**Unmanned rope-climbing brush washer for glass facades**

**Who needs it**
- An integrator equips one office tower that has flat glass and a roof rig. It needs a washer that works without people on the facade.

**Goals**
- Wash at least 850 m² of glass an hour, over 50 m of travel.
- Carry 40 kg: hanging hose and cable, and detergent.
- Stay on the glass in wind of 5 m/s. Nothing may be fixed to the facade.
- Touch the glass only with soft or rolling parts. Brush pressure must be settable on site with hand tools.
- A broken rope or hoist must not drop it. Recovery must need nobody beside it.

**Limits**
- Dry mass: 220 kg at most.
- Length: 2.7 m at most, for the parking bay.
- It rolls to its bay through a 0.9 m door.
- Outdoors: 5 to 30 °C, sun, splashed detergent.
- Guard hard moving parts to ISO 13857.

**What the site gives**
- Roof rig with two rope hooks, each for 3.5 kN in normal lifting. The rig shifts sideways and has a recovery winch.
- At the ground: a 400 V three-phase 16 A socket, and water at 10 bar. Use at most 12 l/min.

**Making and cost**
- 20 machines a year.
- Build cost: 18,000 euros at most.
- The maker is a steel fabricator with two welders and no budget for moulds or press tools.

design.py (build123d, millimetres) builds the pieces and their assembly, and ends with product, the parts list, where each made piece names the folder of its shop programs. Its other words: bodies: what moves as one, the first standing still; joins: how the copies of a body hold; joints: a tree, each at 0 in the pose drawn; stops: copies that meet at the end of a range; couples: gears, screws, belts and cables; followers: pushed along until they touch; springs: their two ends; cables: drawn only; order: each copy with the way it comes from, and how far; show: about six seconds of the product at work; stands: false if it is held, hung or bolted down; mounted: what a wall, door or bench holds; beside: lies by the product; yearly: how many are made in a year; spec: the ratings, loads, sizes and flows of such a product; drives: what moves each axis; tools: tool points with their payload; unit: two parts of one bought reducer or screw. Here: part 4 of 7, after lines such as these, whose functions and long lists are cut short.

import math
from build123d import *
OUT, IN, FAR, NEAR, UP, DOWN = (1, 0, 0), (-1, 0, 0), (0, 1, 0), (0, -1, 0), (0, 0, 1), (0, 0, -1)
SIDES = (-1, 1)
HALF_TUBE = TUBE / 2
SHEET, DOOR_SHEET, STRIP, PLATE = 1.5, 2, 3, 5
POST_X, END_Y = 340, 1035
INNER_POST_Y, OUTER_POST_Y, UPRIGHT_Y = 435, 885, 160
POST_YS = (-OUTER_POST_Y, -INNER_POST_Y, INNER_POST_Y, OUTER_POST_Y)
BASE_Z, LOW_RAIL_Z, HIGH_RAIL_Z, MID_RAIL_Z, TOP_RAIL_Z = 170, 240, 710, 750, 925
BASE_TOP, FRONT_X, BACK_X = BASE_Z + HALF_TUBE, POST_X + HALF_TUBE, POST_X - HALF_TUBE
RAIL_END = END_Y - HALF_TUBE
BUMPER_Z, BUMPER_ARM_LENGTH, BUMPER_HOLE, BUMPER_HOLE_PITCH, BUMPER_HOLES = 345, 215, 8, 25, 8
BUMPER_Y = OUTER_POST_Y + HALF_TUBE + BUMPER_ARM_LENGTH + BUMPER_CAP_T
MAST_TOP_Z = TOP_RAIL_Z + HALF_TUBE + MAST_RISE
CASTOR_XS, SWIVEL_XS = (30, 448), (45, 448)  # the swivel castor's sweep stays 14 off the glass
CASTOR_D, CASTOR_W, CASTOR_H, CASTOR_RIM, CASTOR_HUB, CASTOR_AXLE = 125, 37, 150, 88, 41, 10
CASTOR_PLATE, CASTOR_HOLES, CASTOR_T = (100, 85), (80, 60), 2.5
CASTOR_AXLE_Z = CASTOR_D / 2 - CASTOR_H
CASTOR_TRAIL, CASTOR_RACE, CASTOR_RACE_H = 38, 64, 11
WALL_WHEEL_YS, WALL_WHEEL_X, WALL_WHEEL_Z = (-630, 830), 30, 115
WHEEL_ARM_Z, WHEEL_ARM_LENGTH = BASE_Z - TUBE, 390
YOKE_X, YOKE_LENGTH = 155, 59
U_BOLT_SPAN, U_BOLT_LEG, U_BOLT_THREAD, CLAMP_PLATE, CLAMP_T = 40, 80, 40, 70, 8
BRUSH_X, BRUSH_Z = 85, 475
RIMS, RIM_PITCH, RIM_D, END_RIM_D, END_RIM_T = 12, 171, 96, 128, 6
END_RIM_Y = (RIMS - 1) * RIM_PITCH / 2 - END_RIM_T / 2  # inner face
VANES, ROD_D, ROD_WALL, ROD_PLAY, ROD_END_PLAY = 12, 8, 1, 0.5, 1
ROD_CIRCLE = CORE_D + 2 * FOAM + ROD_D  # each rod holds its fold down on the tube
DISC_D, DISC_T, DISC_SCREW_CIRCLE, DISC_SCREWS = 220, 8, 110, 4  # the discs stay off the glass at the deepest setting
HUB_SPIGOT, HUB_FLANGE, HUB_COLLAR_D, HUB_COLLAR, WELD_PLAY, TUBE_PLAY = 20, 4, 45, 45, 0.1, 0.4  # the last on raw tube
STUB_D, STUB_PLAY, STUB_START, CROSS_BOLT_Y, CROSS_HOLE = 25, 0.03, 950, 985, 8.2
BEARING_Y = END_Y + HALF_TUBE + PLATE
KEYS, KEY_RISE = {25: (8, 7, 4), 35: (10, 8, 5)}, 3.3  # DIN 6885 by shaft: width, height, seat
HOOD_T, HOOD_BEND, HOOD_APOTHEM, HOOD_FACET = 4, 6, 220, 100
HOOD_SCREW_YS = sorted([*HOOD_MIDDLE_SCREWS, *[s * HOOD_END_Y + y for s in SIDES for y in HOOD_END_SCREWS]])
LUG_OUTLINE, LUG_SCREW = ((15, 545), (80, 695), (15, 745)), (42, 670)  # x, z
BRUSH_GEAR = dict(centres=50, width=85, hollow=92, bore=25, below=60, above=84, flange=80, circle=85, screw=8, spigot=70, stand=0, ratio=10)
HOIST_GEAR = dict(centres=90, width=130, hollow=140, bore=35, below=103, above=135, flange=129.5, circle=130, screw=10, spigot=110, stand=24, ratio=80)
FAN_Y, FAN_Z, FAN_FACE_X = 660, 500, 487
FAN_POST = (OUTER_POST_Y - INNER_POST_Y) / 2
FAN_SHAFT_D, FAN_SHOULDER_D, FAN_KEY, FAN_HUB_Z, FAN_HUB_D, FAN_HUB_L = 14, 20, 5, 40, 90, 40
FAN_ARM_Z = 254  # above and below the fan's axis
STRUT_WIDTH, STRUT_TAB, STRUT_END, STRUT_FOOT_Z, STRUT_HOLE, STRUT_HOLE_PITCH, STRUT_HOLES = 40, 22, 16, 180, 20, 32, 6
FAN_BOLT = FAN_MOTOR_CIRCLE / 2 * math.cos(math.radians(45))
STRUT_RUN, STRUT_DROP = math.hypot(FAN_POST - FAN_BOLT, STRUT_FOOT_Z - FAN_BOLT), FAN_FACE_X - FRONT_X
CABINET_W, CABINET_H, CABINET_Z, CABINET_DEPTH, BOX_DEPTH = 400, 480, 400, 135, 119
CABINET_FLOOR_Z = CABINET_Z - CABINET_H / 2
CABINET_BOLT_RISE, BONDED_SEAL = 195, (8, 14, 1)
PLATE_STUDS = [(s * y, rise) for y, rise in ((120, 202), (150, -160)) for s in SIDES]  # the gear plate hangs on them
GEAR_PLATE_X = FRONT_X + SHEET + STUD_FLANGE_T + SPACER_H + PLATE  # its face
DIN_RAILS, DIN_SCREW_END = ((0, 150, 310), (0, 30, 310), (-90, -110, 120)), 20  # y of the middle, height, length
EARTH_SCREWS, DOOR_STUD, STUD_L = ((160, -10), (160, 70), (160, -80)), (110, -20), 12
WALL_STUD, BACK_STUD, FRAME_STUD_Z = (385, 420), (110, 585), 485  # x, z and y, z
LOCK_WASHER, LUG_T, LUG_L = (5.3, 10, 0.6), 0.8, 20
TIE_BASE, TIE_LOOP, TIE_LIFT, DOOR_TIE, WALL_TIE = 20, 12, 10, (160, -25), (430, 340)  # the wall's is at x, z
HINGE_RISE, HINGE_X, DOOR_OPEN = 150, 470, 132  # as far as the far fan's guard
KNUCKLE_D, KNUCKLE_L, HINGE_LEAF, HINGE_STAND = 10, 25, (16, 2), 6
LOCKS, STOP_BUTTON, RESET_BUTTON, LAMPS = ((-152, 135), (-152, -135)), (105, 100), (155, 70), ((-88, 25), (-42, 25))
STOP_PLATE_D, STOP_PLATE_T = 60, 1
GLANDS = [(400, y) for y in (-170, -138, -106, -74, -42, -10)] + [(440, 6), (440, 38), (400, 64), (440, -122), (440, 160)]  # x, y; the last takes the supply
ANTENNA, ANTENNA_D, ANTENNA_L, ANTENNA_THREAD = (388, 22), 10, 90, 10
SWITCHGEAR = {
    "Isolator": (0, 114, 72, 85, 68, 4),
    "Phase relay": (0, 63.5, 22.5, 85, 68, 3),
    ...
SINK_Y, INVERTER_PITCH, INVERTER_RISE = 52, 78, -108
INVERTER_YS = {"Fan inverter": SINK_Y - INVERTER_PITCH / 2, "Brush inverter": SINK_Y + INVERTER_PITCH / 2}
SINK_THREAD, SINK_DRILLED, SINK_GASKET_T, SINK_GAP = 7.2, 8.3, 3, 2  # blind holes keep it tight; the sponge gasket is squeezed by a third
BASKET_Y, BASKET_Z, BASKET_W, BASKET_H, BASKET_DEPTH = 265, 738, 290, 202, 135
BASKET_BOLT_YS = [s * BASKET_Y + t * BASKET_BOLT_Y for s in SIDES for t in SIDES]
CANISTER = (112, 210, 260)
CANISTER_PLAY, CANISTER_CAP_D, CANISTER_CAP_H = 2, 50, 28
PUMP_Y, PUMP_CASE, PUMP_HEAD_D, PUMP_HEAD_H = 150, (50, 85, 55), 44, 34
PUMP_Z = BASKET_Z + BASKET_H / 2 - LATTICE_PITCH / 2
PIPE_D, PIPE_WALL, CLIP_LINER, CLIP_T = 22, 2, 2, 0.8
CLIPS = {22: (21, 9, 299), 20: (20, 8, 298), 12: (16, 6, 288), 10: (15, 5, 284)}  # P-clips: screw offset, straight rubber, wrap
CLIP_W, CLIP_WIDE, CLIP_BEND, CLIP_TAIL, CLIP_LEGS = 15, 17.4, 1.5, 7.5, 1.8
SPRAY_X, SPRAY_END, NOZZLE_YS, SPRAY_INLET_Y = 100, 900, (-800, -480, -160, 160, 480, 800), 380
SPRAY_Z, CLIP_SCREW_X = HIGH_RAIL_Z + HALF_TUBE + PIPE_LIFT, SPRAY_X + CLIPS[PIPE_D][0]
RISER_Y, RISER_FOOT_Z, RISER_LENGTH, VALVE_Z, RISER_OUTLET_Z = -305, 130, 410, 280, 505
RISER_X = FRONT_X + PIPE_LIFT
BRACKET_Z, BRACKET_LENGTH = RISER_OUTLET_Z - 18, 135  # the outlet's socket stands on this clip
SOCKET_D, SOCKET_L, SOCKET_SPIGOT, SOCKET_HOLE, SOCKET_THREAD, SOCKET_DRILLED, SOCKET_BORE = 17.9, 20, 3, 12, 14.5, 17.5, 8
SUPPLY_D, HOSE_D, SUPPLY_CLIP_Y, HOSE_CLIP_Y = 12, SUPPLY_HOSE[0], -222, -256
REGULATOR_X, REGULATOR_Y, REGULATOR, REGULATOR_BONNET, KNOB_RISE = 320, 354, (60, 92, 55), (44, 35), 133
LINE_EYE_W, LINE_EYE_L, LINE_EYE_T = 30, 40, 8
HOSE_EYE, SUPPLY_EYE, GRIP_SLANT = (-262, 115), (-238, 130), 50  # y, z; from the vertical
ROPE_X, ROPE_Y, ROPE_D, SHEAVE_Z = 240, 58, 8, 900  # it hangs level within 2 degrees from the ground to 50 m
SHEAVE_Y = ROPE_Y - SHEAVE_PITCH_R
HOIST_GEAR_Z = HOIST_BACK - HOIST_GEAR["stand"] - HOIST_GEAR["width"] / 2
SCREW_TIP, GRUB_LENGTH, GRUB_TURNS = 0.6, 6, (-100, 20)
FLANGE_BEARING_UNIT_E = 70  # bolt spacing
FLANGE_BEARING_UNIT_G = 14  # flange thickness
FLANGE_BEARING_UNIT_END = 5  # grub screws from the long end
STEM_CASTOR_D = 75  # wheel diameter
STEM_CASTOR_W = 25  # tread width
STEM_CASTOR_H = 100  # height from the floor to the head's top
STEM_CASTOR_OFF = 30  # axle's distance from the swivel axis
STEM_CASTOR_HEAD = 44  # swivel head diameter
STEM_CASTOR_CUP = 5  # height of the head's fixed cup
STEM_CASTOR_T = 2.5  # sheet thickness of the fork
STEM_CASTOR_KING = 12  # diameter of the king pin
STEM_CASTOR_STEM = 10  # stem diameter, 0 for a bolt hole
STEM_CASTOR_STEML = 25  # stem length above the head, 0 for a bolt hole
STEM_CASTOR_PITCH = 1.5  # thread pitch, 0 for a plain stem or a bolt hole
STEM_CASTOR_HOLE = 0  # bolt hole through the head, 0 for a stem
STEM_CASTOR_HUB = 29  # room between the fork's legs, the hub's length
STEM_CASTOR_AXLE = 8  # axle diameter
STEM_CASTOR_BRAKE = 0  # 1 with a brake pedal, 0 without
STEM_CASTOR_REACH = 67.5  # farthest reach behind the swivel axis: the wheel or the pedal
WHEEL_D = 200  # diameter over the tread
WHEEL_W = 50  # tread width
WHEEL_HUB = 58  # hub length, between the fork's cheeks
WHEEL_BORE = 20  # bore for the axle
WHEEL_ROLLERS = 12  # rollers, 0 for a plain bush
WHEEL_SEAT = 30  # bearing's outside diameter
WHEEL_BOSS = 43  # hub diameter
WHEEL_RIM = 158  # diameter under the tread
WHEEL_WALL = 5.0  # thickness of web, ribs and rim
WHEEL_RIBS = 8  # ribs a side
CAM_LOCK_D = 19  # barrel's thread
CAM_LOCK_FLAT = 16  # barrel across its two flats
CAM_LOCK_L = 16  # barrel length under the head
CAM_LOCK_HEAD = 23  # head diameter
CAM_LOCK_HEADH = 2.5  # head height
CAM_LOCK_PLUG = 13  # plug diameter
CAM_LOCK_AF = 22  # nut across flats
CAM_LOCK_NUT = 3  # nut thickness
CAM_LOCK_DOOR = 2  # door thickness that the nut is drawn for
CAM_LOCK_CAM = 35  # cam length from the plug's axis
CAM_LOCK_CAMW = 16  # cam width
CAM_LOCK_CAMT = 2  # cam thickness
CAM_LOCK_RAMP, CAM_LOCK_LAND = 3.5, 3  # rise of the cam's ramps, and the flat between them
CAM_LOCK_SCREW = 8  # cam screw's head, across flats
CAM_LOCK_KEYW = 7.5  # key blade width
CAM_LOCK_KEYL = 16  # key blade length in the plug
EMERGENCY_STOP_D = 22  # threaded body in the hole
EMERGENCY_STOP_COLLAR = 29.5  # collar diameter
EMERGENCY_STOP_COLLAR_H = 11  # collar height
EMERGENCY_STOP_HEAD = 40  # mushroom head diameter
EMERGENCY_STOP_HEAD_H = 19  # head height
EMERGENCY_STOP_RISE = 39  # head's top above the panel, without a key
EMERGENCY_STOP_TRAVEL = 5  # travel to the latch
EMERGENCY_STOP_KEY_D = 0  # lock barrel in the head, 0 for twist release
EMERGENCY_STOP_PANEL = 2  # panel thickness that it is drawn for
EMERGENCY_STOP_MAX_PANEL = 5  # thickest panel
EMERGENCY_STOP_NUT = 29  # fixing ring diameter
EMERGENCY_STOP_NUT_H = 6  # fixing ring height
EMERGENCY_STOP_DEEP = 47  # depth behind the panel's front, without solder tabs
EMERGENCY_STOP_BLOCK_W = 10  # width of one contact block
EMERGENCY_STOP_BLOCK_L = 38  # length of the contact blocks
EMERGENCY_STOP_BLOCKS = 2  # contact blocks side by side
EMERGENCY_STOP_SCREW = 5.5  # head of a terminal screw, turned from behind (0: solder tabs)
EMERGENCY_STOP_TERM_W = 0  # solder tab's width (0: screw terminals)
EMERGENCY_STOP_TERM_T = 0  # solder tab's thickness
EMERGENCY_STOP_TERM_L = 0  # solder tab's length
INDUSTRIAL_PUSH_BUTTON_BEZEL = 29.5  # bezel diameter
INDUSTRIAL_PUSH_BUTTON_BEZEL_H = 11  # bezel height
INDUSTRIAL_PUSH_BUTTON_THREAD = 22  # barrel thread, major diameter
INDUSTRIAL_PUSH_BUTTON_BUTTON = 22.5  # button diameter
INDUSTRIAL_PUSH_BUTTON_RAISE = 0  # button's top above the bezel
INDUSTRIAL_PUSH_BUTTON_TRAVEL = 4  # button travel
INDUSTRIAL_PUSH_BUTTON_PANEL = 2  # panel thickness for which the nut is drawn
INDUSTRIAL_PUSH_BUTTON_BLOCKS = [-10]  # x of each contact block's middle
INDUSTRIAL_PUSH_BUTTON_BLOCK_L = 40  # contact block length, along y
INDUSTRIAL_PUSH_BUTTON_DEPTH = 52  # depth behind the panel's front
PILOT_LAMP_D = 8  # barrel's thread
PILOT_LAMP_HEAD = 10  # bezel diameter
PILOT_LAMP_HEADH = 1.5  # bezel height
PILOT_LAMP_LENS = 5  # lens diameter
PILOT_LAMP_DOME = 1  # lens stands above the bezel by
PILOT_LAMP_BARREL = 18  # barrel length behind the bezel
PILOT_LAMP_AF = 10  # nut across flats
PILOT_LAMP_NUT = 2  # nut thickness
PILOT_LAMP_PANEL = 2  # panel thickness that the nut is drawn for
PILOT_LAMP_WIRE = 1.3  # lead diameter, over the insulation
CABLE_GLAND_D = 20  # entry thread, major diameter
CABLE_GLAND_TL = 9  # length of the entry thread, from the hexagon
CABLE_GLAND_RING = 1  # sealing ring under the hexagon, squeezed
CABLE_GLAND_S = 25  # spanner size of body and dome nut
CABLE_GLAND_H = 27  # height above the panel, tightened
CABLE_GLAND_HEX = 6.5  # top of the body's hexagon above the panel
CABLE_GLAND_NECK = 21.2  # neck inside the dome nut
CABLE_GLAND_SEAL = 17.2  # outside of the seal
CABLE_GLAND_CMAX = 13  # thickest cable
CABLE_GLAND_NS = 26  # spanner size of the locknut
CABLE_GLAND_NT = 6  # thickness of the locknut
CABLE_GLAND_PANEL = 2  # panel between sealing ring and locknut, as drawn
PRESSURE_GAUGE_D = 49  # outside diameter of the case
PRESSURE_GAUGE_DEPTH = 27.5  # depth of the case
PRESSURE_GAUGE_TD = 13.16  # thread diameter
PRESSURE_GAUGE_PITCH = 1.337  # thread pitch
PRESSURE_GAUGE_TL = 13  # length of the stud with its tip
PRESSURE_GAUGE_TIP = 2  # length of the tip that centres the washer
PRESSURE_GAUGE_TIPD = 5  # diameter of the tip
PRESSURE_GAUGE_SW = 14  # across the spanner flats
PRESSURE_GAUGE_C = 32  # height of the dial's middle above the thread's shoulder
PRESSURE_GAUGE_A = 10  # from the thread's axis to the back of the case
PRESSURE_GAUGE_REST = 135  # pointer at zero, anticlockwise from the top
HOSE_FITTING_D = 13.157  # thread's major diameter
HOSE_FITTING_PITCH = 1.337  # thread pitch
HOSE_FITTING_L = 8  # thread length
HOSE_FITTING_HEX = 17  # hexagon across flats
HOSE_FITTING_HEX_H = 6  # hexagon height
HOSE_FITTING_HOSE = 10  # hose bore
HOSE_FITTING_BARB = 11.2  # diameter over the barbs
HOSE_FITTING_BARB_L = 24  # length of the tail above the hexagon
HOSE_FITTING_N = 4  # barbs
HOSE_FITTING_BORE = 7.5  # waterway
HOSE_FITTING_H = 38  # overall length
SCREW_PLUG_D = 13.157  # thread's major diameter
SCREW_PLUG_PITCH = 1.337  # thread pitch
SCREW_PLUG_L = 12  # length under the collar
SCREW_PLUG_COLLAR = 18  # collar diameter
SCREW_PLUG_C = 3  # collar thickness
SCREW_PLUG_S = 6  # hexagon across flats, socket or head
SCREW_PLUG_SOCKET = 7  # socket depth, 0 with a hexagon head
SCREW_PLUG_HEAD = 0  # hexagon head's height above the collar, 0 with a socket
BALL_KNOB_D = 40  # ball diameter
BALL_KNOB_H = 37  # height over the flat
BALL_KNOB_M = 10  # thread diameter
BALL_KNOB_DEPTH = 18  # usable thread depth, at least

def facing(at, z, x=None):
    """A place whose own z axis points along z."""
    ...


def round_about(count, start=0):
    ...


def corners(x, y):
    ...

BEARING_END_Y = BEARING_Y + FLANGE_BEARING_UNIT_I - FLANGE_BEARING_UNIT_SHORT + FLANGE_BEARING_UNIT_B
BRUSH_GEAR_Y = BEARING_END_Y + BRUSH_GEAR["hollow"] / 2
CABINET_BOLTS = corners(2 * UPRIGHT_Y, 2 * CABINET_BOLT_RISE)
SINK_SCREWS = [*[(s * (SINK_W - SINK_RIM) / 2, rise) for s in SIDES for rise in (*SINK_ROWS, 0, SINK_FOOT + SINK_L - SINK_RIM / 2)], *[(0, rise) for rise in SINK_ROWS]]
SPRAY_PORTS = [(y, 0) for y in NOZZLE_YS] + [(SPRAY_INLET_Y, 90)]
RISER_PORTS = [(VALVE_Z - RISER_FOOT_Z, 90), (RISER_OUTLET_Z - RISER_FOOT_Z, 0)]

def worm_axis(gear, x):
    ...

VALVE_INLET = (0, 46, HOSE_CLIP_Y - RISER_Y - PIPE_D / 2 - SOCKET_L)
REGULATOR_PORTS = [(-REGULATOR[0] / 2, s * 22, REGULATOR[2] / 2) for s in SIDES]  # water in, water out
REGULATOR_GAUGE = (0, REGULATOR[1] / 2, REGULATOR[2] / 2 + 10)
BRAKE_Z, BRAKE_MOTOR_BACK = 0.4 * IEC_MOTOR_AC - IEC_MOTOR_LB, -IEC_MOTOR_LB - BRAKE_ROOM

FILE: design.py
# Stem castor


def make_stem_castor_head():
    down = (Align.CENTER, Align.CENTER, Align.MAX)
    with BuildPart() as head:
        Cylinder(STEM_CASTOR_HEAD / 2, STEM_CASTOR_CUP, align=down)
        fillet(head.edges().sort_by(Axis.Z)[-1], STEM_CASTOR_CUP * 0.5)
        Cylinder(STEM_CASTOR_KING / 2, STEM_CASTOR_CUP + STEM_CASTOR_T + 2.4, align=down)
        with Locations((0, 0, -STEM_CASTOR_CUP - STEM_CASTOR_T - 0.4)):
            Cylinder(STEM_CASTOR_KING / 2 + 2.5, 2, align=down)  # the king pin's riveted end, under the fork
        if STEM_CASTOR_HOLE:
            Cylinder(STEM_CASTOR_HOLE / 2, 3 * STEM_CASTOR_H, mode=Mode.SUBTRACT)
        else:
            Cylinder(STEM_CASTOR_STEM / 2, STEM_CASTOR_STEML, align=(Align.CENTER, Align.CENTER, Align.MIN))
            chamfer(head.edges().sort_by(Axis.Z)[-1], 1)
            if not STEM_CASTOR_PITCH:  # groove of the spring ring
                with Locations((0, 0, STEM_CASTOR_STEML * 0.7)):
                    Torus(STEM_CASTOR_STEM / 2 + 0.4, 1, mode=Mode.SUBTRACT)
    return head.part


def make_stem_castor_fork():
    top = -STEM_CASTOR_CUP - 0.2
    axle = STEM_CASTOR_D / 2 - STEM_CASTOR_H
    with BuildPart() as fork:
        with BuildSketch(Plane.XY.offset(top)):
            Circle(STEM_CASTOR_HEAD / 2)
            Rectangle(STEM_CASTOR_HEAD * 0.7, STEM_CASTOR_HUB + 2 * STEM_CASTOR_T)
        extrude(amount=-STEM_CASTOR_T)
        for s in (-1, 1):  # the legs trail back to the axle
            with BuildSketch(Plane.XZ.offset(s * (STEM_CASTOR_HUB + STEM_CASTOR_T) / 2)):
                with Locations((0, top - STEM_CASTOR_T / 2)):
                    Rectangle(STEM_CASTOR_HEAD * 0.7, STEM_CASTOR_T)
                with Locations((STEM_CASTOR_OFF, axle)):
                    Circle(STEM_CASTOR_AXLE * 1.3)
                make_hull()
            extrude(amount=STEM_CASTOR_T / 2, both=True)
        if STEM_CASTOR_BRAKE:  # the pedal lies over the wheel, drawn released
            with BuildSketch(Plane.XZ):
                with Locations((STEM_CASTOR_OFF, axle)):
                    Circle(STEM_CASTOR_D / 2 + 4.5)
                    Circle(STEM_CASTOR_D / 2 + 2, mode=Mode.SUBTRACT)
                    with Locations((0, STEM_CASTOR_D / 2)):
                        Rectangle(STEM_CASTOR_D * 0.54, STEM_CASTOR_D * 0.3, mode=Mode.INTERSECT)
                with Locations((STEM_CASTOR_REACH, axle + STEM_CASTOR_D * 0.42 + 1.5)):
                    Rectangle(STEM_CASTOR_REACH - STEM_CASTOR_OFF - STEM_CASTOR_D * 0.25, 3, align=(Align.MAX, Align.MIN))
            extrude(amount=STEM_CASTOR_HUB / 2, both=True)
        with Locations(Location((STEM_CASTOR_OFF, 0, axle), (90, 0, 0))):
            Cylinder(STEM_CASTOR_AXLE / 2, STEM_CASTOR_HUB + 2 * STEM_CASTOR_T)
            Cylinder(STEM_CASTOR_AXLE * 0.85, STEM_CASTOR_HUB + 2 * STEM_CASTOR_T + STEM_CASTOR_AXLE * 0.8)  # axle heads
            Cylinder(STEM_CASTOR_AXLE * 0.85, STEM_CASTOR_HUB, mode=Mode.SUBTRACT)
            Cylinder(STEM_CASTOR_AXLE / 2, STEM_CASTOR_HUB)
        Cylinder(STEM_CASTOR_KING / 2 + 0.1, 2 * (STEM_CASTOR_CUP + STEM_CASTOR_T + 0.2), mode=Mode.SUBTRACT)
    return fork.part


def make_stem_castor_wheel():
    with BuildPart() as wheel:
        with Locations(Location((STEM_CASTOR_OFF, 0, STEM_CASTOR_D / 2 - STEM_CASTOR_H), (90, 0, 0))):
            Cylinder(STEM_CASTOR_D / 2, STEM_CASTOR_W)
            fillet(wheel.edges().filter_by(GeomType.CIRCLE), STEM_CASTOR_W * 0.2)
            Cylinder(STEM_CASTOR_D * 0.37, STEM_CASTOR_W, mode=Mode.SUBTRACT)
            Cylinder(STEM_CASTOR_D * 0.37, STEM_CASTOR_W * 0.5)  # the wheel's web, set in from the tread
            Cylinder(STEM_CASTOR_AXLE * 1.15, STEM_CASTOR_HUB - 0.4)
            Cylinder(STEM_CASTOR_AXLE / 2 + 0.1, STEM_CASTOR_HUB, mode=Mode.SUBTRACT)
    return wheel.part


# Wall wheel


def make_wheel_centre():
    inside = WHEEL_RIM / 2 - WHEEL_WALL
    with BuildPart() as centre:
        with Locations((0, 0, WHEEL_HUB / 2)):
            Cylinder(WHEEL_RIM / 2, WHEEL_W)
            Cylinder(inside, WHEEL_W, mode=Mode.SUBTRACT)
            Cylinder(inside + 0.1, WHEEL_WALL)  # web
            with PolarLocations((inside + WHEEL_BOSS / 2) / 2, WHEEL_RIBS):
                Box(inside - WHEEL_BOSS / 2 + 2, WHEEL_WALL * 0.8, WHEEL_W * 0.75)
            Cylinder(WHEEL_BOSS / 2, WHEEL_HUB)
            Cylinder(WHEEL_SEAT / 2, WHEEL_HUB, mode=Mode.SUBTRACT)
    return centre.part


def make_wheel_tread():
    with BuildPart() as tread:
        with Locations((0, 0, WHEEL_HUB / 2)):
            Cylinder(WHEEL_D / 2, WHEEL_W)
            fillet(tread.edges(), WHEEL_W * 0.16)
            Cylinder(WHEEL_RIM / 2, WHEEL_W, mode=Mode.SUBTRACT)
    return tread.part


def make_wheel_bearing():
    deep = 1.5 if WHEEL_ROLLERS else 0  # the rollers' ends show in a groove
    middle, r = (WHEEL_SEAT + WHEEL_BORE) / 4, (WHEEL_SEAT - WHEEL_BORE) / 4 - 0.6
    with BuildPart() as bearing:
        with Locations((0, 0, WHEEL_HUB / 2)):
            Cylinder(WHEEL_SEAT / 2, WHEEL_HUB)
            if WHEEL_ROLLERS:
                Cylinder(middle + r, WHEEL_HUB, mode=Mode.SUBTRACT)
                Cylinder(middle + r, WHEEL_HUB - 2 * deep)
                with PolarLocations(middle, WHEEL_ROLLERS):
                    Cylinder(r, WHEEL_HUB - 1)
            Cylinder(WHEEL_BORE / 2, WHEEL_HUB, mode=Mode.SUBTRACT)
    return bearing.part


# Cam lock


def make_cam_lock_barrel():
    with BuildPart() as barrel:
        Cylinder(CAM_LOCK_D / 2, CAM_LOCK_L, align=(Align.CENTER, Align.CENTER, Align.MAX))
        Box(CAM_LOCK_D, CAM_LOCK_FLAT, 2 * CAM_LOCK_L, mode=Mode.INTERSECT)
        Cylinder(CAM_LOCK_HEAD / 2, CAM_LOCK_HEADH, align=(Align.CENTER, Align.CENTER, Align.MIN))
        chamfer(barrel.edges().group_by(Axis.Z)[-1], 0.4 * CAM_LOCK_HEADH)
        Cylinder(CAM_LOCK_PLUG / 2 + 0.05, 3 * CAM_LOCK_L, mode=Mode.SUBTRACT)
    return barrel.part


def make_cam_lock_plug():
    root = -CAM_LOCK_L - 0.2  # the cam's near side
    with BuildPart() as plug:
        with Locations((0, 0, CAM_LOCK_HEADH)):
            Cylinder(CAM_LOCK_PLUG / 2, CAM_LOCK_HEADH + CAM_LOCK_L + 0.2, align=(Align.CENTER, Align.CENTER, Align.MAX))
            Box(2.3, CAM_LOCK_KEYW + 0.3, 2 * CAM_LOCK_KEYL + 1, mode=Mode.SUBTRACT)  # keyway
        with BuildSketch(Plane.XY.offset(root - CAM_LOCK_CAMT)):
            Circle(CAM_LOCK_CAMW / 2)
            Rectangle(CAM_LOCK_CAMW / 2 + 4, CAM_LOCK_CAMW, align=(Align.MIN, Align.CENTER))
        extrude(amount=CAM_LOCK_CAMT)
        with BuildSketch(Plane.YZ.offset(CAM_LOCK_CAMW / 2 + 2)):  # the tongue's edges are ramps, which draw the door onto its seal
            half = [(CAM_LOCK_LAND / 2, root), (CAM_LOCK_CAMW / 2, root - CAM_LOCK_RAMP), (CAM_LOCK_CAMW / 2, root - CAM_LOCK_RAMP - 1)]
            Polygon(*[(-y, z) for y, z in half], *reversed(half), align=None)
        extrude(amount=CAM_LOCK_CAM - CAM_LOCK_CAMW / 2 - 2)
        with BuildSketch(Plane.XZ):  # and so is its tip
            Polygon((CAM_LOCK_CAM, root), (CAM_LOCK_CAM - CAM_LOCK_RAMP - 2, root), (CAM_LOCK_CAM, root - CAM_LOCK_RAMP), align=None)
        extrude(amount=CAM_LOCK_CAMW, both=True, mode=Mode.SUBTRACT)
        with BuildSketch(Plane.XY.offset(root - 5.5)):
            RegularPolygon(CAM_LOCK_SCREW / 2, 6, major_radius=False)
        extrude(amount=5.5 - CAM_LOCK_CAMT)  # the cam's screw
    return plug.part


def make_cam_lock_nut():
    with BuildPart() as nut:
        with BuildSketch(Plane.XY.offset(-CAM_LOCK_DOOR - CAM_LOCK_NUT)):
            RegularPolygon(CAM_LOCK_AF / 2, 6, major_radius=False)
            Circle(CAM_LOCK_D / 2 + 0.05, mode=Mode.SUBTRACT)
        extrude(amount=CAM_LOCK_NUT)
    return nut.part


# Stop button


def make_emergency_stop_body():
    with BuildPart() as body:
        Cylinder(EMERGENCY_STOP_COLLAR / 2, EMERGENCY_STOP_COLLAR_H, align=(Align.CENTER, Align.CENTER, Align.MIN))
        fillet(body.edges().group_by(Axis.Z)[-1], 1.2)
        Cylinder(EMERGENCY_STOP_D / 2, EMERGENCY_STOP_MAX_PANEL + EMERGENCY_STOP_NUT_H + 2, rotation=(180, 0, 0), align=(Align.CENTER, Align.CENTER, Align.MIN))
        with Locations((0, 0, EMERGENCY_STOP_COLLAR_H)):
            Cylinder(0.41 * EMERGENCY_STOP_D + 0.15, 2 * EMERGENCY_STOP_TRAVEL + 2, mode=Mode.SUBTRACT)  # the head's stem slides here
    return body.part


def make_emergency_stop_head():
    with BuildPart() as head:
        with Locations((0, 0, EMERGENCY_STOP_RISE - EMERGENCY_STOP_HEAD_H / 2)):
            Cylinder(EMERGENCY_STOP_HEAD / 2, EMERGENCY_STOP_HEAD_H)
        fillet(head.edges().group_by(Axis.Z)[-1], 0.5 * EMERGENCY_STOP_HEAD_H)
        fillet(head.edges().group_by(Axis.Z)[0], 1.5)
        with Locations((0, 0, EMERGENCY_STOP_COLLAR_H - 0.8)):
            Cylinder(0.41 * EMERGENCY_STOP_D, EMERGENCY_STOP_RISE - EMERGENCY_STOP_COLLAR_H - 2, align=(Align.CENTER, Align.CENTER, Align.MIN))
        if EMERGENCY_STOP_KEY_D:
            with Locations((0, 0, EMERGENCY_STOP_RISE - 1)):
                Cylinder(EMERGENCY_STOP_KEY_D / 2, 5, align=(Align.CENTER, Align.CENTER, Align.MIN))
            with Locations((0, 0, EMERGENCY_STOP_RISE + 4)):
                Box(2, 0.55 * EMERGENCY_STOP_KEY_D, 6, mode=Mode.SUBTRACT)  # keyway
        else:
            with BuildSketch(Plane.XY.offset(EMERGENCY_STOP_RISE)):  # arrows that show the way to turn
                for a in (0, 120, 240):
                    SlotArc(CenterArc((0, 0), 0.19 * EMERGENCY_STOP_HEAD, a, 60), 0.035 * EMERGENCY_STOP_HEAD)
                    with Locations(Location((0.19 * EMERGENCY_STOP_HEAD * math.cos(math.radians(a)), 0.19 * EMERGENCY_STOP_HEAD * math.sin(math.radians(a)), 0), (0, 0, a + 30))):
                        RegularPolygon(0.07 * EMERGENCY_STOP_HEAD, 3)
            extrude(amount=-0.7, mode=Mode.SUBTRACT)
    return head.part


def make_emergency_stop_nut():
    with BuildPart() as nut:
        with Locations((0, 0, -EMERGENCY_STOP_PANEL - EMERGENCY_STOP_NUT_H / 2)):
            Cylinder(EMERGENCY_STOP_NUT / 2, EMERGENCY_STOP_NUT_H)
            with PolarLocations(EMERGENCY_STOP_NUT / 2, 12):
                Cylinder(0.05 * EMERGENCY_STOP_NUT, EMERGENCY_STOP_NUT_H, mode=Mode.SUBTRACT)
            Cylinder(EMERGENCY_STOP_D / 2, EMERGENCY_STOP_NUT_H, mode=Mode.SUBTRACT)
    return nut.part


def make_emergency_stop_contacts():
    top = -EMERGENCY_STOP_MAX_PANEL - EMERGENCY_STOP_NUT_H - 2
    with BuildPart() as contacts:
        with Locations((0, 0, top - 3)):
            Box(EMERGENCY_STOP_COLLAR, EMERGENCY_STOP_COLLAR, 6)  # coupling on the body's end
        fillet(contacts.edges().filter_by(Axis.Z), 2)
        with Locations((0, 0, (top - 6 - EMERGENCY_STOP_DEEP) / 2)):
            with GridLocations(EMERGENCY_STOP_BLOCK_W, 0, EMERGENCY_STOP_BLOCKS, 1):
                Box(EMERGENCY_STOP_BLOCK_W - 0.3, EMERGENCY_STOP_BLOCK_L, EMERGENCY_STOP_DEEP + top - 6)
        if EMERGENCY_STOP_SCREW:
            with GridLocations(EMERGENCY_STOP_BLOCK_W, EMERGENCY_STOP_BLOCK_L, EMERGENCY_STOP_BLOCKS, 2):
                with Locations((0, 0, 8 - EMERGENCY_STOP_DEEP)):
                    Box(4.5, 12, 4.5, mode=Mode.SUBTRACT)  # the wire goes in at the block's end
            with GridLocations(EMERGENCY_STOP_BLOCK_W, EMERGENCY_STOP_BLOCK_L - 10, EMERGENCY_STOP_BLOCKS, 2):
                with Locations((0, 0, -EMERGENCY_STOP_DEEP)):
                    Cylinder(EMERGENCY_STOP_SCREW / 2 + 0.5, 6, mode=Mode.SUBTRACT)
                with Locations((0, 0, 2.2 - EMERGENCY_STOP_DEEP)):
                    Cylinder(EMERGENCY_STOP_SCREW / 2, 2.4)  # terminal screw, sunk
                with Locations((0, 0, 1 - EMERGENCY_STOP_DEEP)):
                    Box(EMERGENCY_STOP_SCREW, 1, 1.6, mode=Mode.SUBTRACT)
        else:
            with Locations((0, 0, -EMERGENCY_STOP_DEEP - EMERGENCY_STOP_TERM_L / 2)):
                with GridLocations(EMERGENCY_STOP_BLOCK_W, EMERGENCY_STOP_BLOCK_L - 1.6 * EMERGENCY_STOP_TERM_W, EMERGENCY_STOP_BLOCKS, 2):
                    Box(EMERGENCY_STOP_TERM_W, EMERGENCY_STOP_TERM_T, EMERGENCY_STOP_TERM_L)
    return contacts.part


# Reset button


def make_industrial_push_button_barrel():
    with BuildPart() as barrel:
        with Locations((0, 0, INDUSTRIAL_PUSH_BUTTON_BEZEL_H / 2)):
            Cylinder(INDUSTRIAL_PUSH_BUTTON_BEZEL / 2, INDUSTRIAL_PUSH_BUTTON_BEZEL_H)
        chamfer(barrel.edges().sort_by(Axis.Z)[-1], 2.2)
        with Locations((0, 0, -9)):
            Cylinder(INDUSTRIAL_PUSH_BUTTON_THREAD / 2, 18)
        with Locations((0, 0, 1)):
            Cylinder(INDUSTRIAL_PUSH_BUTTON_BUTTON / 2 + 0.15, 20, align=(Align.CENTER, Align.CENTER, Align.MIN), mode=Mode.SUBTRACT)
        with Locations((0, INDUSTRIAL_PUSH_BUTTON_THREAD / 2, -0.8)):
            Box(3, 2.4, 1.6)  # key for the notch in the panel
    return barrel.part


def make_industrial_push_button_button():
    with BuildPart() as button:
        with Locations((0, 0, 1.2 + INDUSTRIAL_PUSH_BUTTON_TRAVEL)):
            Cylinder(INDUSTRIAL_PUSH_BUTTON_BUTTON / 2, INDUSTRIAL_PUSH_BUTTON_BEZEL_H + INDUSTRIAL_PUSH_BUTTON_RAISE - 1.2 - INDUSTRIAL_PUSH_BUTTON_TRAVEL, align=(Align.CENTER, Align.CENTER, Align.MIN))
        fillet(button.edges().sort_by(Axis.Z)[-1], 0.8)
    return button.part


def make_industrial_push_button_nut():
    with BuildPart() as nut:
        with BuildSketch(Plane.XY.offset(-INDUSTRIAL_PUSH_BUTTON_PANEL)):
            Circle(14)
            with PolarLocations(14, 12):
                Circle(1, mode=Mode.SUBTRACT)  # grips for the ring spanner
            Circle(INDUSTRIAL_PUSH_BUTTON_THREAD / 2 + 0.05, mode=Mode.SUBTRACT)
        extrude(amount=-5)
    return nut.part


def make_industrial_push_button_blocks():
    with BuildPart() as blocks:
        with BuildSketch(Plane.XY.offset(-14)):
            RectangleRounded(30, INDUSTRIAL_PUSH_BUTTON_BLOCK_L, 2)  # collar that clips on the barrel
        extrude(amount=-10)
        with Locations((0, 0, -14)):
            Cylinder(INDUSTRIAL_PUSH_BUTTON_THREAD / 2 + 0.05, 8, mode=Mode.SUBTRACT)
        with Locations(*[(x, 0, -12 - INDUSTRIAL_PUSH_BUTTON_DEPTH / 2) for x in INDUSTRIAL_PUSH_BUTTON_BLOCKS]):
            Box(9.6, INDUSTRIAL_PUSH_BUTTON_BLOCK_L - 2, INDUSTRIAL_PUSH_BUTTON_DEPTH - 24)
        with Locations(*[(x, s * (INDUSTRIAL_PUSH_BUTTON_BLOCK_L / 2 - 6), -INDUSTRIAL_PUSH_BUTTON_DEPTH) for x in INDUSTRIAL_PUSH_BUTTON_BLOCKS for s in (-1, 1)]):
            Cylinder(3.3, 8, mode=Mode.SUBTRACT)  # terminal screws
        with Locations(*[(x, s * (INDUSTRIAL_PUSH_BUTTON_BLOCK_L / 2 - 6), -INDUSTRIAL_PUSH_BUTTON_DEPTH + 3) for x in INDUSTRIAL_PUSH_BUTTON_BLOCKS for s in (-1, 1)]):
            Cylinder(2.8, 2.4)
            Box(6, 0.8, 1.2, align=(Align.CENTER, Align.CENTER, Align.MAX), mode=Mode.SUBTRACT)
    return blocks.part


# Lamp


def make_pilot_lamp_bezel():
    with BuildPart() as bezel:
        Cylinder(PILOT_LAMP_HEAD / 2, PILOT_LAMP_HEADH, align=(Align.CENTER, Align.CENTER, Align.MIN))
        chamfer(bezel.edges().group_by(Axis.Z)[-1], 0.35 * PILOT_LAMP_HEADH)
        Cylinder(PILOT_LAMP_D / 2, PILOT_LAMP_BARREL, align=(Align.CENTER, Align.CENTER, Align.MAX))
        chamfer(bezel.edges().group_by(Axis.Z)[0], 0.4)
        with Locations((0, 0, PILOT_LAMP_HEADH)):
            Cylinder(PILOT_LAMP_LENS / 2, PILOT_LAMP_HEADH + 2, align=(Align.CENTER, Align.CENTER, Align.MAX), mode=Mode.SUBTRACT)
    return bezel.part


def make_pilot_lamp_lens():
    with BuildPart() as lens:
        with Locations((0, 0, -2)):
            Cylinder(PILOT_LAMP_LENS / 2 - 0.03, PILOT_LAMP_HEADH + PILOT_LAMP_DOME + 2, align=(Align.CENTER, Align.CENTER, Align.MIN))
        fillet(lens.edges().group_by(Axis.Z)[-1], 0.95 * PILOT_LAMP_DOME)
    return lens.part


def make_pilot_lamp_nut():
    with BuildPart() as nut:
        with BuildSketch(Plane.XY.offset(-PILOT_LAMP_PANEL - PILOT_LAMP_NUT)):
            RegularPolygon(PILOT_LAMP_AF / 2, 6, major_radius=False)
            Circle(PILOT_LAMP_D / 2 + 0.03, mode=Mode.SUBTRACT)
        extrude(amount=PILOT_LAMP_NUT)
    return nut.part


def make_pilot_lamp_leads():
    with BuildPart() as leads:
        with Locations((-PILOT_LAMP_D / 5, 0, -PILOT_LAMP_BARREL), (PILOT_LAMP_D / 5, 0, -PILOT_LAMP_BARREL)):
            Cylinder(PILOT_LAMP_WIRE / 2, 15, align=(Align.CENTER, Align.CENTER, Align.MAX))
    return leads.part


# Cable gland M20


def cable_gland_helper(s, z, h):
    with BuildPart() as hexagon:
        with Locations((0, 0, z)):
            Cylinder(0.578 * s, h, align=(Align.CENTER, Align.CENTER, Align.MIN))
        chamfer(hexagon.faces().sort_by(Axis.Z)[-1].edges(), 0.05 * s)
        with BuildSketch(Plane.XY.offset(z)):
            RegularPolygon(s / 2, 6, major_radius=False)
        extrude(amount=h, mode=Mode.INTERSECT)
    return hexagon.part


def make_cable_gland_body():
    r, top, end = CABLE_GLAND_D / 2, 0.66 * CABLE_GLAND_H, CABLE_GLAND_RING - CABLE_GLAND_TL
    with BuildPart() as body:
        add(cable_gland_helper(CABLE_GLAND_S, CABLE_GLAND_RING, CABLE_GLAND_HEX - CABLE_GLAND_RING))
        with BuildSketch(Plane.XZ):  # entry thread below, neck for the dome nut above
            Polygon((0, end), (r - 0.7, end), (r, end + 0.7), (r, CABLE_GLAND_RING + 0.5), (CABLE_GLAND_NECK / 2, CABLE_GLAND_RING + 0.5), (CABLE_GLAND_NECK / 2, top), (0, top), align=None)
        revolve(axis=Axis.Z)
        with BuildSketch(Plane.XZ):  # cable bore, and the pocket of the seal
            Polygon((0, -CABLE_GLAND_TL - 1), (CABLE_GLAND_CMAX / 2 + 0.4, -CABLE_GLAND_TL - 1), (CABLE_GLAND_CMAX / 2 + 0.4, CABLE_GLAND_HEX), (CABLE_GLAND_SEAL / 2, CABLE_GLAND_HEX), (CABLE_GLAND_SEAL / 2, top + 1), (0, top + 1), align=None)
        revolve(axis=Axis.Z, mode=Mode.SUBTRACT)
    return body.part


def make_cable_gland_seal():
    with BuildPart() as seal:
        with BuildSketch(Plane.XZ):
            Polygon((CABLE_GLAND_CMAX / 2, CABLE_GLAND_HEX), (CABLE_GLAND_SEAL / 2 - 0.05, CABLE_GLAND_HEX), (CABLE_GLAND_SEAL / 2 - 0.05, 0.7 * CABLE_GLAND_H), (CABLE_GLAND_CMAX / 2 + 0.6, 0.93 * CABLE_GLAND_H), (CABLE_GLAND_CMAX / 2, 0.93 * CABLE_GLAND_H), align=None)
        revolve(axis=Axis.Z)
        with BuildSketch():  # the sealing ring under the hexagon
            Circle(CABLE_GLAND_S / 2)
            Circle(CABLE_GLAND_D / 2 + 0.1, mode=Mode.SUBTRACT)
        extrude(amount=CABLE_GLAND_RING)
    return seal.part


def make_cable_gland_dome_nut():
    low, mouth = CABLE_GLAND_HEX + 1, CABLE_GLAND_CMAX / 2 + 0.7
    with BuildPart() as nut:
        add(cable_gland_helper(CABLE_GLAND_S, low, 0.64 * CABLE_GLAND_H - low))
        with BuildSketch(Plane.XZ):  # the rounded dome
            with BuildLine():
                Polyline((0, low), (0.48 * CABLE_GLAND_S, low), (0.48 * CABLE_GLAND_S, 0.7 * CABLE_GLAND_H))
                RadiusArc((0.48 * CABLE_GLAND_S, 0.7 * CABLE_GLAND_H), (mouth + 0.5, CABLE_GLAND_H), -0.42 * CABLE_GLAND_S)
                Polyline((mouth + 0.5, CABLE_GLAND_H), (0, CABLE_GLAND_H), (0, low))
            make_face()
        revolve(axis=Axis.Z)
        with BuildSketch(Plane.XZ):  # thread, then the cone that squeezes the seal
            Polygon((0, low - 1), (CABLE_GLAND_NECK / 2 + 0.05, low - 1), (CABLE_GLAND_NECK / 2 + 0.05, 0.67 * CABLE_GLAND_H), (CABLE_GLAND_SEAL / 2, 0.7 * CABLE_GLAND_H + 0.1), (mouth, 0.93 * CABLE_GLAND_H), (mouth, CABLE_GLAND_H + 1), (0, CABLE_GLAND_H + 1), align=None)
        revolve(axis=Axis.Z, mode=Mode.SUBTRACT)
    return nut.part


def make_cable_gland_locknut():
    with BuildPart() as nut:
        add(cable_gland_helper(CABLE_GLAND_NS, CABLE_GLAND_PANEL, CABLE_GLAND_NT), rotation=(180, 0, 0))
        Cylinder(CABLE_GLAND_D / 2 + 0.05, 4 * CABLE_GLAND_H, mode=Mode.SUBTRACT)
    return nut.part


# Pressure gauge


def make_pressure_gauge_stem():
    down, up = (Align.CENTER, Align.CENTER, Align.MAX), (Align.CENTER, Align.CENTER, Align.MIN)
    with BuildPart() as stem:
        Box(PRESSURE_GAUGE_SW, PRESSURE_GAUGE_SW, PRESSURE_GAUGE_C, align=up)  # the spanner flats
        with Locations(Location((0, 0, PRESSURE_GAUGE_C), (90, 0, 0))):
            Cylinder(PRESSURE_GAUGE_D / 2 - 1, 3 * PRESSURE_GAUGE_SW, mode=Mode.SUBTRACT)  # the case sits on it
        Cylinder(PRESSURE_GAUGE_TD / 2, PRESSURE_GAUGE_TL - PRESSURE_GAUGE_TIP, align=down)
        chamfer(stem.edges().group_by(Axis.Z)[0], PRESSURE_GAUGE_PITCH / 2)
        Cylinder(PRESSURE_GAUGE_TIPD / 2, PRESSURE_GAUGE_TL, align=down)
        Cylinder(PRESSURE_GAUGE_TIPD / 4, PRESSURE_GAUGE_TL + 2, align=down, mode=Mode.SUBTRACT)
    return stem.part


def make_pressure_gauge_case():
    up = (Align.CENTER, Align.CENTER, Align.MIN)
    front = PRESSURE_GAUGE_DEPTH - PRESSURE_GAUGE_A
    with BuildPart(Plane((0, 0, PRESSURE_GAUGE_C), (1, 0, 0), (0, -1, 0))) as case:
        with Locations((0, 0, -PRESSURE_GAUGE_A)):
            Cylinder(PRESSURE_GAUGE_D / 2 - 1, PRESSURE_GAUGE_DEPTH, align=up)
        fillet(case.edges().group_by(Axis.Y)[-1], 2)
        with Locations((0, 0, front - 6)):
            Cylinder(PRESSURE_GAUGE_D / 2, 6, align=up)  # the ring that holds the window
        fillet(case.edges().group_by(Axis.Y)[0], 0.9)
        with Locations((0, 0, front - 5)):
            Cylinder(PRESSURE_GAUGE_D / 2 - 2.5, 5, align=up, mode=Mode.SUBTRACT)
    return case.part


def make_pressure_gauge_dial():
    with BuildPart() as dial:
        with BuildSketch(Plane((0, PRESSURE_GAUGE_A - PRESSURE_GAUGE_DEPTH + 5, PRESSURE_GAUGE_C), (1, 0, 0), (0, -1, 0))):
            Circle(PRESSURE_GAUGE_D / 2 - 2.6)
            with PolarLocations(PRESSURE_GAUGE_D * 0.385, 51, -45, 270, endpoint=True):
                Rectangle(PRESSURE_GAUGE_D * 0.03, PRESSURE_GAUGE_D * 0.005, mode=Mode.SUBTRACT)
            with PolarLocations(PRESSURE_GAUGE_D * 0.37, 11, -45, 270, endpoint=True):
                Rectangle(PRESSURE_GAUGE_D * 0.06, PRESSURE_GAUGE_D * 0.012, mode=Mode.SUBTRACT)
        extrude(amount=0.5)
    return dial.part


def make_pressure_gauge_pointer():
    with BuildPart() as pointer:
        with BuildSketch(Plane((0, PRESSURE_GAUGE_A - PRESSURE_GAUGE_DEPTH + 4.3, PRESSURE_GAUGE_C), (1, 0, 0), (0, -1, 0))):
            Circle(PRESSURE_GAUGE_D * 0.05)
            with Locations(Location((0, 0, 0), (0, 0, PRESSURE_GAUGE_REST))):
                Polygon((-PRESSURE_GAUGE_D * 0.025, -PRESSURE_GAUGE_D * 0.13), (PRESSURE_GAUGE_D * 0.025, -PRESSURE_GAUGE_D * 0.13), (PRESSURE_GAUGE_D * 0.004, PRESSURE_GAUGE_D * 0.36), (-PRESSURE_GAUGE_D * 0.004, PRESSURE_GAUGE_D * 0.36), align=None)
        extrude(amount=0.5)
    return pointer.part


# Hose barb


def make_hose_fitting_fitting():
    with BuildPart() as fitting:
        with BuildSketch():
            RegularPolygon(HOSE_FITTING_HEX / 2, 6, major_radius=False)
        extrude(amount=HOSE_FITTING_HEX_H)
        Cone(HOSE_FITTING_HEX * 0.475 + 1.732 * HOSE_FITTING_HEX_H, HOSE_FITTING_HEX * 0.475, HOSE_FITTING_HEX_H, align=(Align.CENTER, Align.CENTER, Align.MIN), mode=Mode.INTERSECT)  # corners turned off
        with Locations((0, 0, -HOSE_FITTING_PITCH)):
            Cylinder(HOSE_FITTING_D / 2, HOSE_FITTING_L - HOSE_FITTING_PITCH, align=(Align.CENTER, Align.CENTER, Align.MAX))
        chamfer(fitting.edges().group_by(Axis.Z)[0], 0.6 * HOSE_FITTING_PITCH)
        Cylinder(HOSE_FITTING_D / 2 - 0.65 * HOSE_FITTING_PITCH, HOSE_FITTING_PITCH, align=(Align.CENTER, Align.CENTER, Align.MAX))  # the thread's run-out
        neck = 0.2 * HOSE_FITTING_BARB_L  # a plain neck, then the barbs
        pitch = (HOSE_FITTING_BARB_L - neck) / HOSE_FITTING_N
        with Locations((0, 0, HOSE_FITTING_HEX_H)):
            Cylinder(HOSE_FITTING_HOSE / 2, neck, align=(Align.CENTER, Align.CENTER, Align.MIN))
        with Locations(*[(0, 0, HOSE_FITTING_HEX_H + neck + k * pitch) for k in range(HOSE_FITTING_N)]):
            Cone(HOSE_FITTING_BARB / 2, HOSE_FITTING_HOSE / 2 - 0.1, pitch, align=(Align.CENTER, Align.CENTER, Align.MIN))
        Cylinder(HOSE_FITTING_BORE / 2, 3 * HOSE_FITTING_H, mode=Mode.SUBTRACT)
    return fitting.part


# Screw plug


def make_screw_plug_plug():
    with BuildPart() as plug:
        Cylinder(SCREW_PLUG_D / 2, SCREW_PLUG_L, align=(Align.CENTER, Align.CENTER, Align.MAX))
        chamfer(plug.edges().group_by(Axis.Z)[0], 0.7 * SCREW_PLUG_PITCH)
        with BuildSketch():  # the undercut where the thread runs out
            Circle(SCREW_PLUG_D / 2 + 1)
            Circle(SCREW_PLUG_D / 2 - 0.8 * SCREW_PLUG_PITCH, mode=Mode.SUBTRACT)
        extrude(amount=-1.5 * SCREW_PLUG_PITCH, mode=Mode.SUBTRACT)
        Cylinder(SCREW_PLUG_COLLAR / 2, SCREW_PLUG_C, align=(Align.CENTER, Align.CENTER, Align.MIN))
        chamfer(plug.edges().group_by(Axis.Z)[-1], 0.5)
        if SCREW_PLUG_HEAD:
            with BuildPart(mode=Mode.PRIVATE) as head:
                with BuildSketch(Plane.XY.offset(SCREW_PLUG_C)):
                    RegularPolygon(SCREW_PLUG_S / 2, 6, major_radius=False)
                extrude(amount=SCREW_PLUG_HEAD)
                with Locations((0, 0, SCREW_PLUG_C)):  # the corners are turned off at 30 degrees
                    Cone(SCREW_PLUG_S * 0.475 + 1.732 * SCREW_PLUG_HEAD, SCREW_PLUG_S * 0.475, SCREW_PLUG_HEAD, align=(Align.CENTER, Align.CENTER, Align.MIN), mode=Mode.INTERSECT)
            add(head.part)
        if SCREW_PLUG_SOCKET:
            with BuildSketch(Plane.XY.offset(SCREW_PLUG_C)):
                RegularPolygon(SCREW_PLUG_S / 2, 6, major_radius=False)
            extrude(amount=-SCREW_PLUG_SOCKET, mode=Mode.SUBTRACT)
    return plug.part


# Ball knob


def make_ball_knob_ball():
    low = Align.CENTER, Align.CENTER, Align.MIN
    with BuildPart() as ball:
        with Locations((0, 0, BALL_KNOB_H - BALL_KNOB_D / 2)):
            Sphere(BALL_KNOB_D / 2)
        with Locations((0, 0, -BALL_KNOB_D)):
            Cylinder(BALL_KNOB_D, BALL_KNOB_D, align=low, mode=Mode.SUBTRACT)  # the flat
        Cylinder(BALL_KNOB_M / 2, BALL_KNOB_DEPTH + 1, align=low, mode=Mode.SUBTRACT)
        chamfer(ball.edges().group_by(Axis.Z)[0].sort_by(SortBy.RADIUS)[0], 0.08 * BALL_KNOB_M)
    return ball.part


# Where every copy sits

FLIP = Rot(180, 0, 0)


def on_edge(x, y, z):
    """A plate that stands across the wall, its face at y."""
    return facing((x, y, z), NEAR, OUT)


def raised(places, height):
    return [place * Pos(0, 0, height) for place in places]


def behind(places, depth):
    """The nuts of screws that seat at these places."""
    return [place * Pos(0, 0, -depth) * FLIP for place in places]


def spread(places, points, height=0):
    return [place * Pos(x, y, height) for place in places for x, y in points]


def key_place(shaft, gear):
    return shaft * facing((0, gear["bore"] / 2 - KEYS[gear["bore"]][2], 0), FAR, UP)


def on_rail(name):
    rail, y = SWITCHGEAR[name][:2]
    return PANEL * Pos(y, DIN_RAILS[rail][1])


CASTORS = [facing((x, s * END_Y, CASTOR_H), UP, FAR) for s, xs in zip(SIDES, (CASTOR_XS, SWIVEL_XS)) for x in xs]
SWIVELS = [Pos(x, END_Y, CASTOR_H) for x in SWIVEL_XS]
FIXED_WHEELS = [place * Location((0, 0, CASTOR_AXLE_Z), (90, 0, 0)) for place in CASTORS[:2]]
SWIVEL_WHEELS = [place * Location((-CASTOR_TRAIL, 0, CASTOR_AXLE_Z), (90, 0, 0)) for place in SWIVELS]
CASTOR_BOLTS = behind(spread(CASTORS, corners(*CASTOR_HOLES)), CASTOR_T)
BUMPERS = [facing((POST_X, s * BUMPER_Y, BUMPER_Z), (0, -s, 0), DOWN) for s in SIDES]
BUFFERS = [facing((-HALF_TUBE, s * END_Y, z), IN) for s in SIDES for z in (LOW_RAIL_Z, HIGH_RAIL_Z)]
WALL_WHEELS = [on_edge(WALL_WHEEL_X, y, WALL_WHEEL_Z) for y in WALL_WHEEL_YS]
AXLE_BOLTS = raised(WALL_WHEELS, YOKE_LENGTH / 2 + PLATE)
CLAMP_PLATES = [Pos(POST_X, y, WHEEL_ARM_Z - HALF_TUBE - CLAMP_T) for y in WALL_WHEEL_YS]
FAN_ARMS = [Pos(FRONT_X, y, FAN_Z + s * FAN_ARM_Z) for y in POST_YS for s in SIDES]

RAIL_WASHERS = [facing((0, y, BRUSH_Z + s * (HOOD_APOTHEM - HOOD_T)), (0, 0, -s)) for s in SIDES for y in HOOD_SCREW_YS]
LOW_TUBE_WASHERS, HIGH_TUBE_WASHERS = [[facing((CLIP_SCREW_X, y, BRUSH_Z + s * (HOOD_APOTHEM - HOOD_T)), (0, 0, -s)) for y in POST_YS] for s in SIDES]
LUG_WASHERS = [facing((LUG_SCREW[0], s * (RAIL_END - HOOD_T), LUG_SCREW[1]), (0, -s, 0)) for s in SIDES]

BRUSH = facing((BRUSH_X, 0, BRUSH_Z), FAR, UP)
BRUSH_ENDS = [BRUSH * Rot(0, 180, 0), BRUSH]
RODS = [BRUSH * turn * Pos(ROD_CIRCLE / 2, 0) for turn in round_about(VANES)]

DISC_WASHERS = [end * turn * Pos(DISC_SCREW_CIRCLE / 2, 0, END_RIM_Y + END_RIM_T + DISC_T) for end in BRUSH_ENDS for turn in round_about(DISC_SCREWS, 45)]
CROSS_BOLTS = [end * Location((0, -HUB_COLLAR_D / 2, CROSS_BOLT_Y), (90, 0, 0)) for end in BRUSH_ENDS]
BEARINGS = raised(BRUSH_ENDS, BEARING_Y)
BEARING_WASHERS = spread(BEARINGS, corners(FLANGE_BEARING_UNIT_E, FLANGE_BEARING_UNIT_E), FLANGE_BEARING_UNIT_G)
GRUBS = [end * Pos(0, 0, BEARING_END_Y - FLANGE_BEARING_UNIT_END) * Rot(0, 0, turn) * Pos((STUB_D - STUB_PLAY) / 2 + GRUB_LENGTH, 0) * Rot(0, 90, 0) for end in BRUSH_ENDS for turn in GRUB_TURNS]
BRUSH_REDUCER = BRUSH * Pos(0, 0, BRUSH_GEAR_Y)
BRUSH_MOTOR = BRUSH_REDUCER * worm_axis(BRUSH_GEAR, -BRUSH_GEAR["flange"])
TORQUE_ARM = BRUSH_REDUCER * Pos(0, 0, -BRUSH_GEAR["width"] / 2 - PLATE)
STUB_WASHER = BRUSH_REDUCER * Pos(0, 0, BRUSH_GEAR["hollow"] / 2)

FANS = [facing((FAN_FACE_X, s * FAN_Y, FAN_Z), OUT, FAR) for s in SIDES]
ROTORS = [FANS[0], FANS[1] * Rot(0, 0, -35)]
STRUTS = [fan * Pos(s * FAN_BOLT, t * FAN_BOLT) * Rot(0, 0, math.degrees(math.atan2(t * (STRUT_FOOT_Z - FAN_BOLT), s * (FAN_POST - FAN_BOLT)))) for fan in FANS for s in SIDES for t in SIDES]
STRUT_BOLTS = [strut * Pos(STRUT_RUN, 0, STRIP - STRUT_DROP) for strut in STRUTS]
HUB_WASHERS = raised(ROTORS, FAN_HUB_Z + FAN_HUB_L)

CABINET = facing((FRONT_X, 0, CABINET_Z), OUT, FAR)
PANEL = CABINET * Pos(0, 0, GEAR_PLATE_X - FRONT_X)
DOOR = CABINET * Pos(0, 0, CABINET_DEPTH)
BOLT_SEALS, PLATE_STUD_PLACES, PLATE_WASHERS = spread([CABINET], CABINET_BOLTS, SHEET), spread([CABINET], PLATE_STUDS, SHEET), spread([PANEL], PLATE_STUDS)
SINK = CABINET * Pos(SINK_Y, INVERTER_RISE, -SINK_GAP)
SINK_WASHERS = spread([SINK], SINK_SCREWS, SINK_GAP + SHEET)
INVERTERS = {name: SINK * Pos(y - SINK_Y, 0) for name, y in INVERTER_YS.items()}
HINGES = [Pos(HINGE_X, CABINET_W / 2 + HINGE_STAND, CABINET_Z + s * HINGE_RISE) for s in SIDES]
DOOR_INSIDE = DOOR * Pos(0, 0, -DOOR_SHEET)
STUDS = [DOOR_INSIDE * Pos(DOOR_STUD) * Rot(0, 0, 90) * FLIP, facing((WALL_STUD[0], CABINET_W / 2 - SHEET, WALL_STUD[1]), NEAR, DOWN),
         facing((FRONT_X, *BACK_STUD), IN, DOWN), facing((POST_X, UPRIGHT_Y - HALF_TUBE, FRAME_STUD_Z), NEAR, UP)]
EARTH_POINTS = [PANEL * Pos(at) * Rot(0, 0, 90) for at in EARTH_SCREWS] + raised(STUDS, 1)
EARTH_LUGS = raised(EARTH_POINTS, LOCK_WASHER[2])
TIES = [DOOR_INSIDE * Pos(DOOR_TIE) * Rot(0, 180, 0), facing((WALL_TIE[0], CABINET_W / 2 - SHEET, WALL_TIE[1]), NEAR, OUT),
        *[facing((BACK_X, y, MID_RAIL_Z), IN, FAR) for _, y in GLANDS[3:6]]]
BOLT_SLEEVES = [facing((BACK_X, y, middle + s * rise), OUT) for ys, middle, rise in ((POST_YS, FAN_Z, STRUT_FOOT_Z), ((-UPRIGHT_Y, UPRIGHT_Y), CABINET_Z, CABINET_BOLT_RISE)) for y in ys for s in SIDES]
ANTENNA_PLACE = facing((*ANTENNA, CABINET_FLOOR_Z), DOWN, OUT)
CAM_LOCKS = [DOOR * Pos(at) * Rot(0, 0, 180) for at in LOCKS]
STOP = [DOOR * Pos(*STOP_BUTTON, STOP_PLATE_T)]
RESET = [DOOR * Pos(RESET_BUTTON)]
LAMP_PLACES = spread([DOOR], LAMPS)
GLAND_PLACES = [facing((x, y, CABINET_FLOOR_Z), DOWN, OUT) for x, y in GLANDS]

BASKETS = [Pos(FRONT_X, s * BASKET_Y, BASKET_Z) for s in SIDES]
BASKET_BOLTS = [facing((BACK_X, y, z), IN) for y in BASKET_BOLT_YS for z in (MID_RAIL_Z, TOP_RAIL_Z)]
CANISTER_Y = SHEET - BASKET_W / 2 + (CANISTER_PLAY + CANISTER[1]) / 2
CANISTERS = [basket * Pos(BASKET_DEPTH / 2, CANISTER_Y, SHEET) for basket in BASKETS]
PUMPS = [facing((FRONT_X + BASKET_DEPTH, s * PUMP_Y, PUMP_Z), OUT, FAR) for s in SIDES]

SPRAY_BAR = facing((SPRAY_X, 0, SPRAY_Z), FAR, IN)
RISER = Pos(RISER_X, RISER_Y, RISER_FOOT_Z)
SOCKET_SUNK = SOCKET_L - 2 * PIPE_WALL


def side_sockets(pipe_place, ports):
    return [pipe_place * Pos(0, 0, z) * Rot(0, 0, angle) * Rot(0, 90, 0) * Pos(0, 0, PIPE_D / 2) for z, angle in ports]


SPRAY_SOCKETS = side_sockets(SPRAY_BAR, SPRAY_PORTS) + raised([SPRAY_BAR * FLIP, SPRAY_BAR], SPRAY_END - SOCKET_SUNK)
RISER_SOCKETS = side_sockets(RISER, RISER_PORTS) + [RISER * FLIP * Pos(0, 0, -SOCKET_SUNK), RISER * Pos(0, 0, RISER_LENGTH - SOCKET_SUNK)]
*NOZZLES, SPRAY_INLET, NEAR_END, FAR_END = raised(SPRAY_SOCKETS, SOCKET_L)
VALVE_PORT, RISER_OUTLET, RISER_FOOT, RISER_TOP = raised(RISER_SOCKETS, SOCKET_L)
VALVE = facing(VALVE_PORT.position, FAR, OUT)
REGULATOR_PLACE = Pos(REGULATOR_X, REGULATOR_Y, MAST_TOP_Z + PLATE)
BARBS = [RISER_OUTLET, *[REGULATOR_PLACE * facing(at, IN) for at in REGULATOR_PORTS], SPRAY_INLET]
BARB_TIPS, VALVE_TIP = raised(BARBS, HOSE_FITTING_H - HOSE_FITTING_L), VALVE * facing(VALVE_INLET, FAR)
GAUGES = [RISER_TOP * Rot(0, 0, 90), REGULATOR_PLACE * facing(REGULATOR_GAUGE, FAR, DOWN)]
PIPE_CLIPS = [Pos(SPRAY_X, y, HIGH_RAIL_Z + HALF_TUBE) for y in POST_YS] + [facing((FRONT_X, RISER_Y, z), OUT, NEAR) for z in (BASE_Z, BRACKET_Z)]
HOSE_CLIP = [facing((FRONT_X, HOSE_CLIP_Y, BASE_Z), OUT, NEAR)]
SUPPLY_CLIP = [facing((POST_X, SUPPLY_CLIP_Y, BASE_TOP), UP, NEAR)]
CLIP_SCREWS = [clip * Pos(CLIPS[d][0], 0, CLIP_LEGS) for d, clips in ((PIPE_D, PIPE_CLIPS[-2:]), (HOSE_D, HOSE_CLIP), (SUPPLY_D, SUPPLY_CLIP)) for clip in clips]
LINE_EYES = [facing((POST_X + LINE_EYE_T / 2, *HOSE_EYE), OUT, FAR), facing((BACK_X - LINE_EYE_T, *SUPPLY_EYE), IN, NEAR)]
GRIPS = [facing(eye.position, eye.z_axis.direction, Vector(DOWN).rotate(Axis.X, GRIP_SLANT)) for eye in LINE_EYES]

HOIST = facing((ROPE_X, SHEAVE_Y, SHEAVE_Z), OUT, FAR)
HOIST_REDUCER = HOIST * Pos(0, 0, HOIST_GEAR_Z)
HOIST_MOTOR = HOIST_REDUCER * worm_axis(HOIST_GEAR, -HOIST_GEAR["flange"])
BRAKE_MOTOR = HOIST_MOTOR * Rot(0, 0, -90)  # its terminal box looks down
BRAKE = BRAKE_MOTOR * Pos(0, 0, BRAKE_Z) * FLIP
SHAFT_WASHER = HOIST_REDUCER * FLIP * Pos(0, 0, HOIST_GEAR["hollow"] / 2)
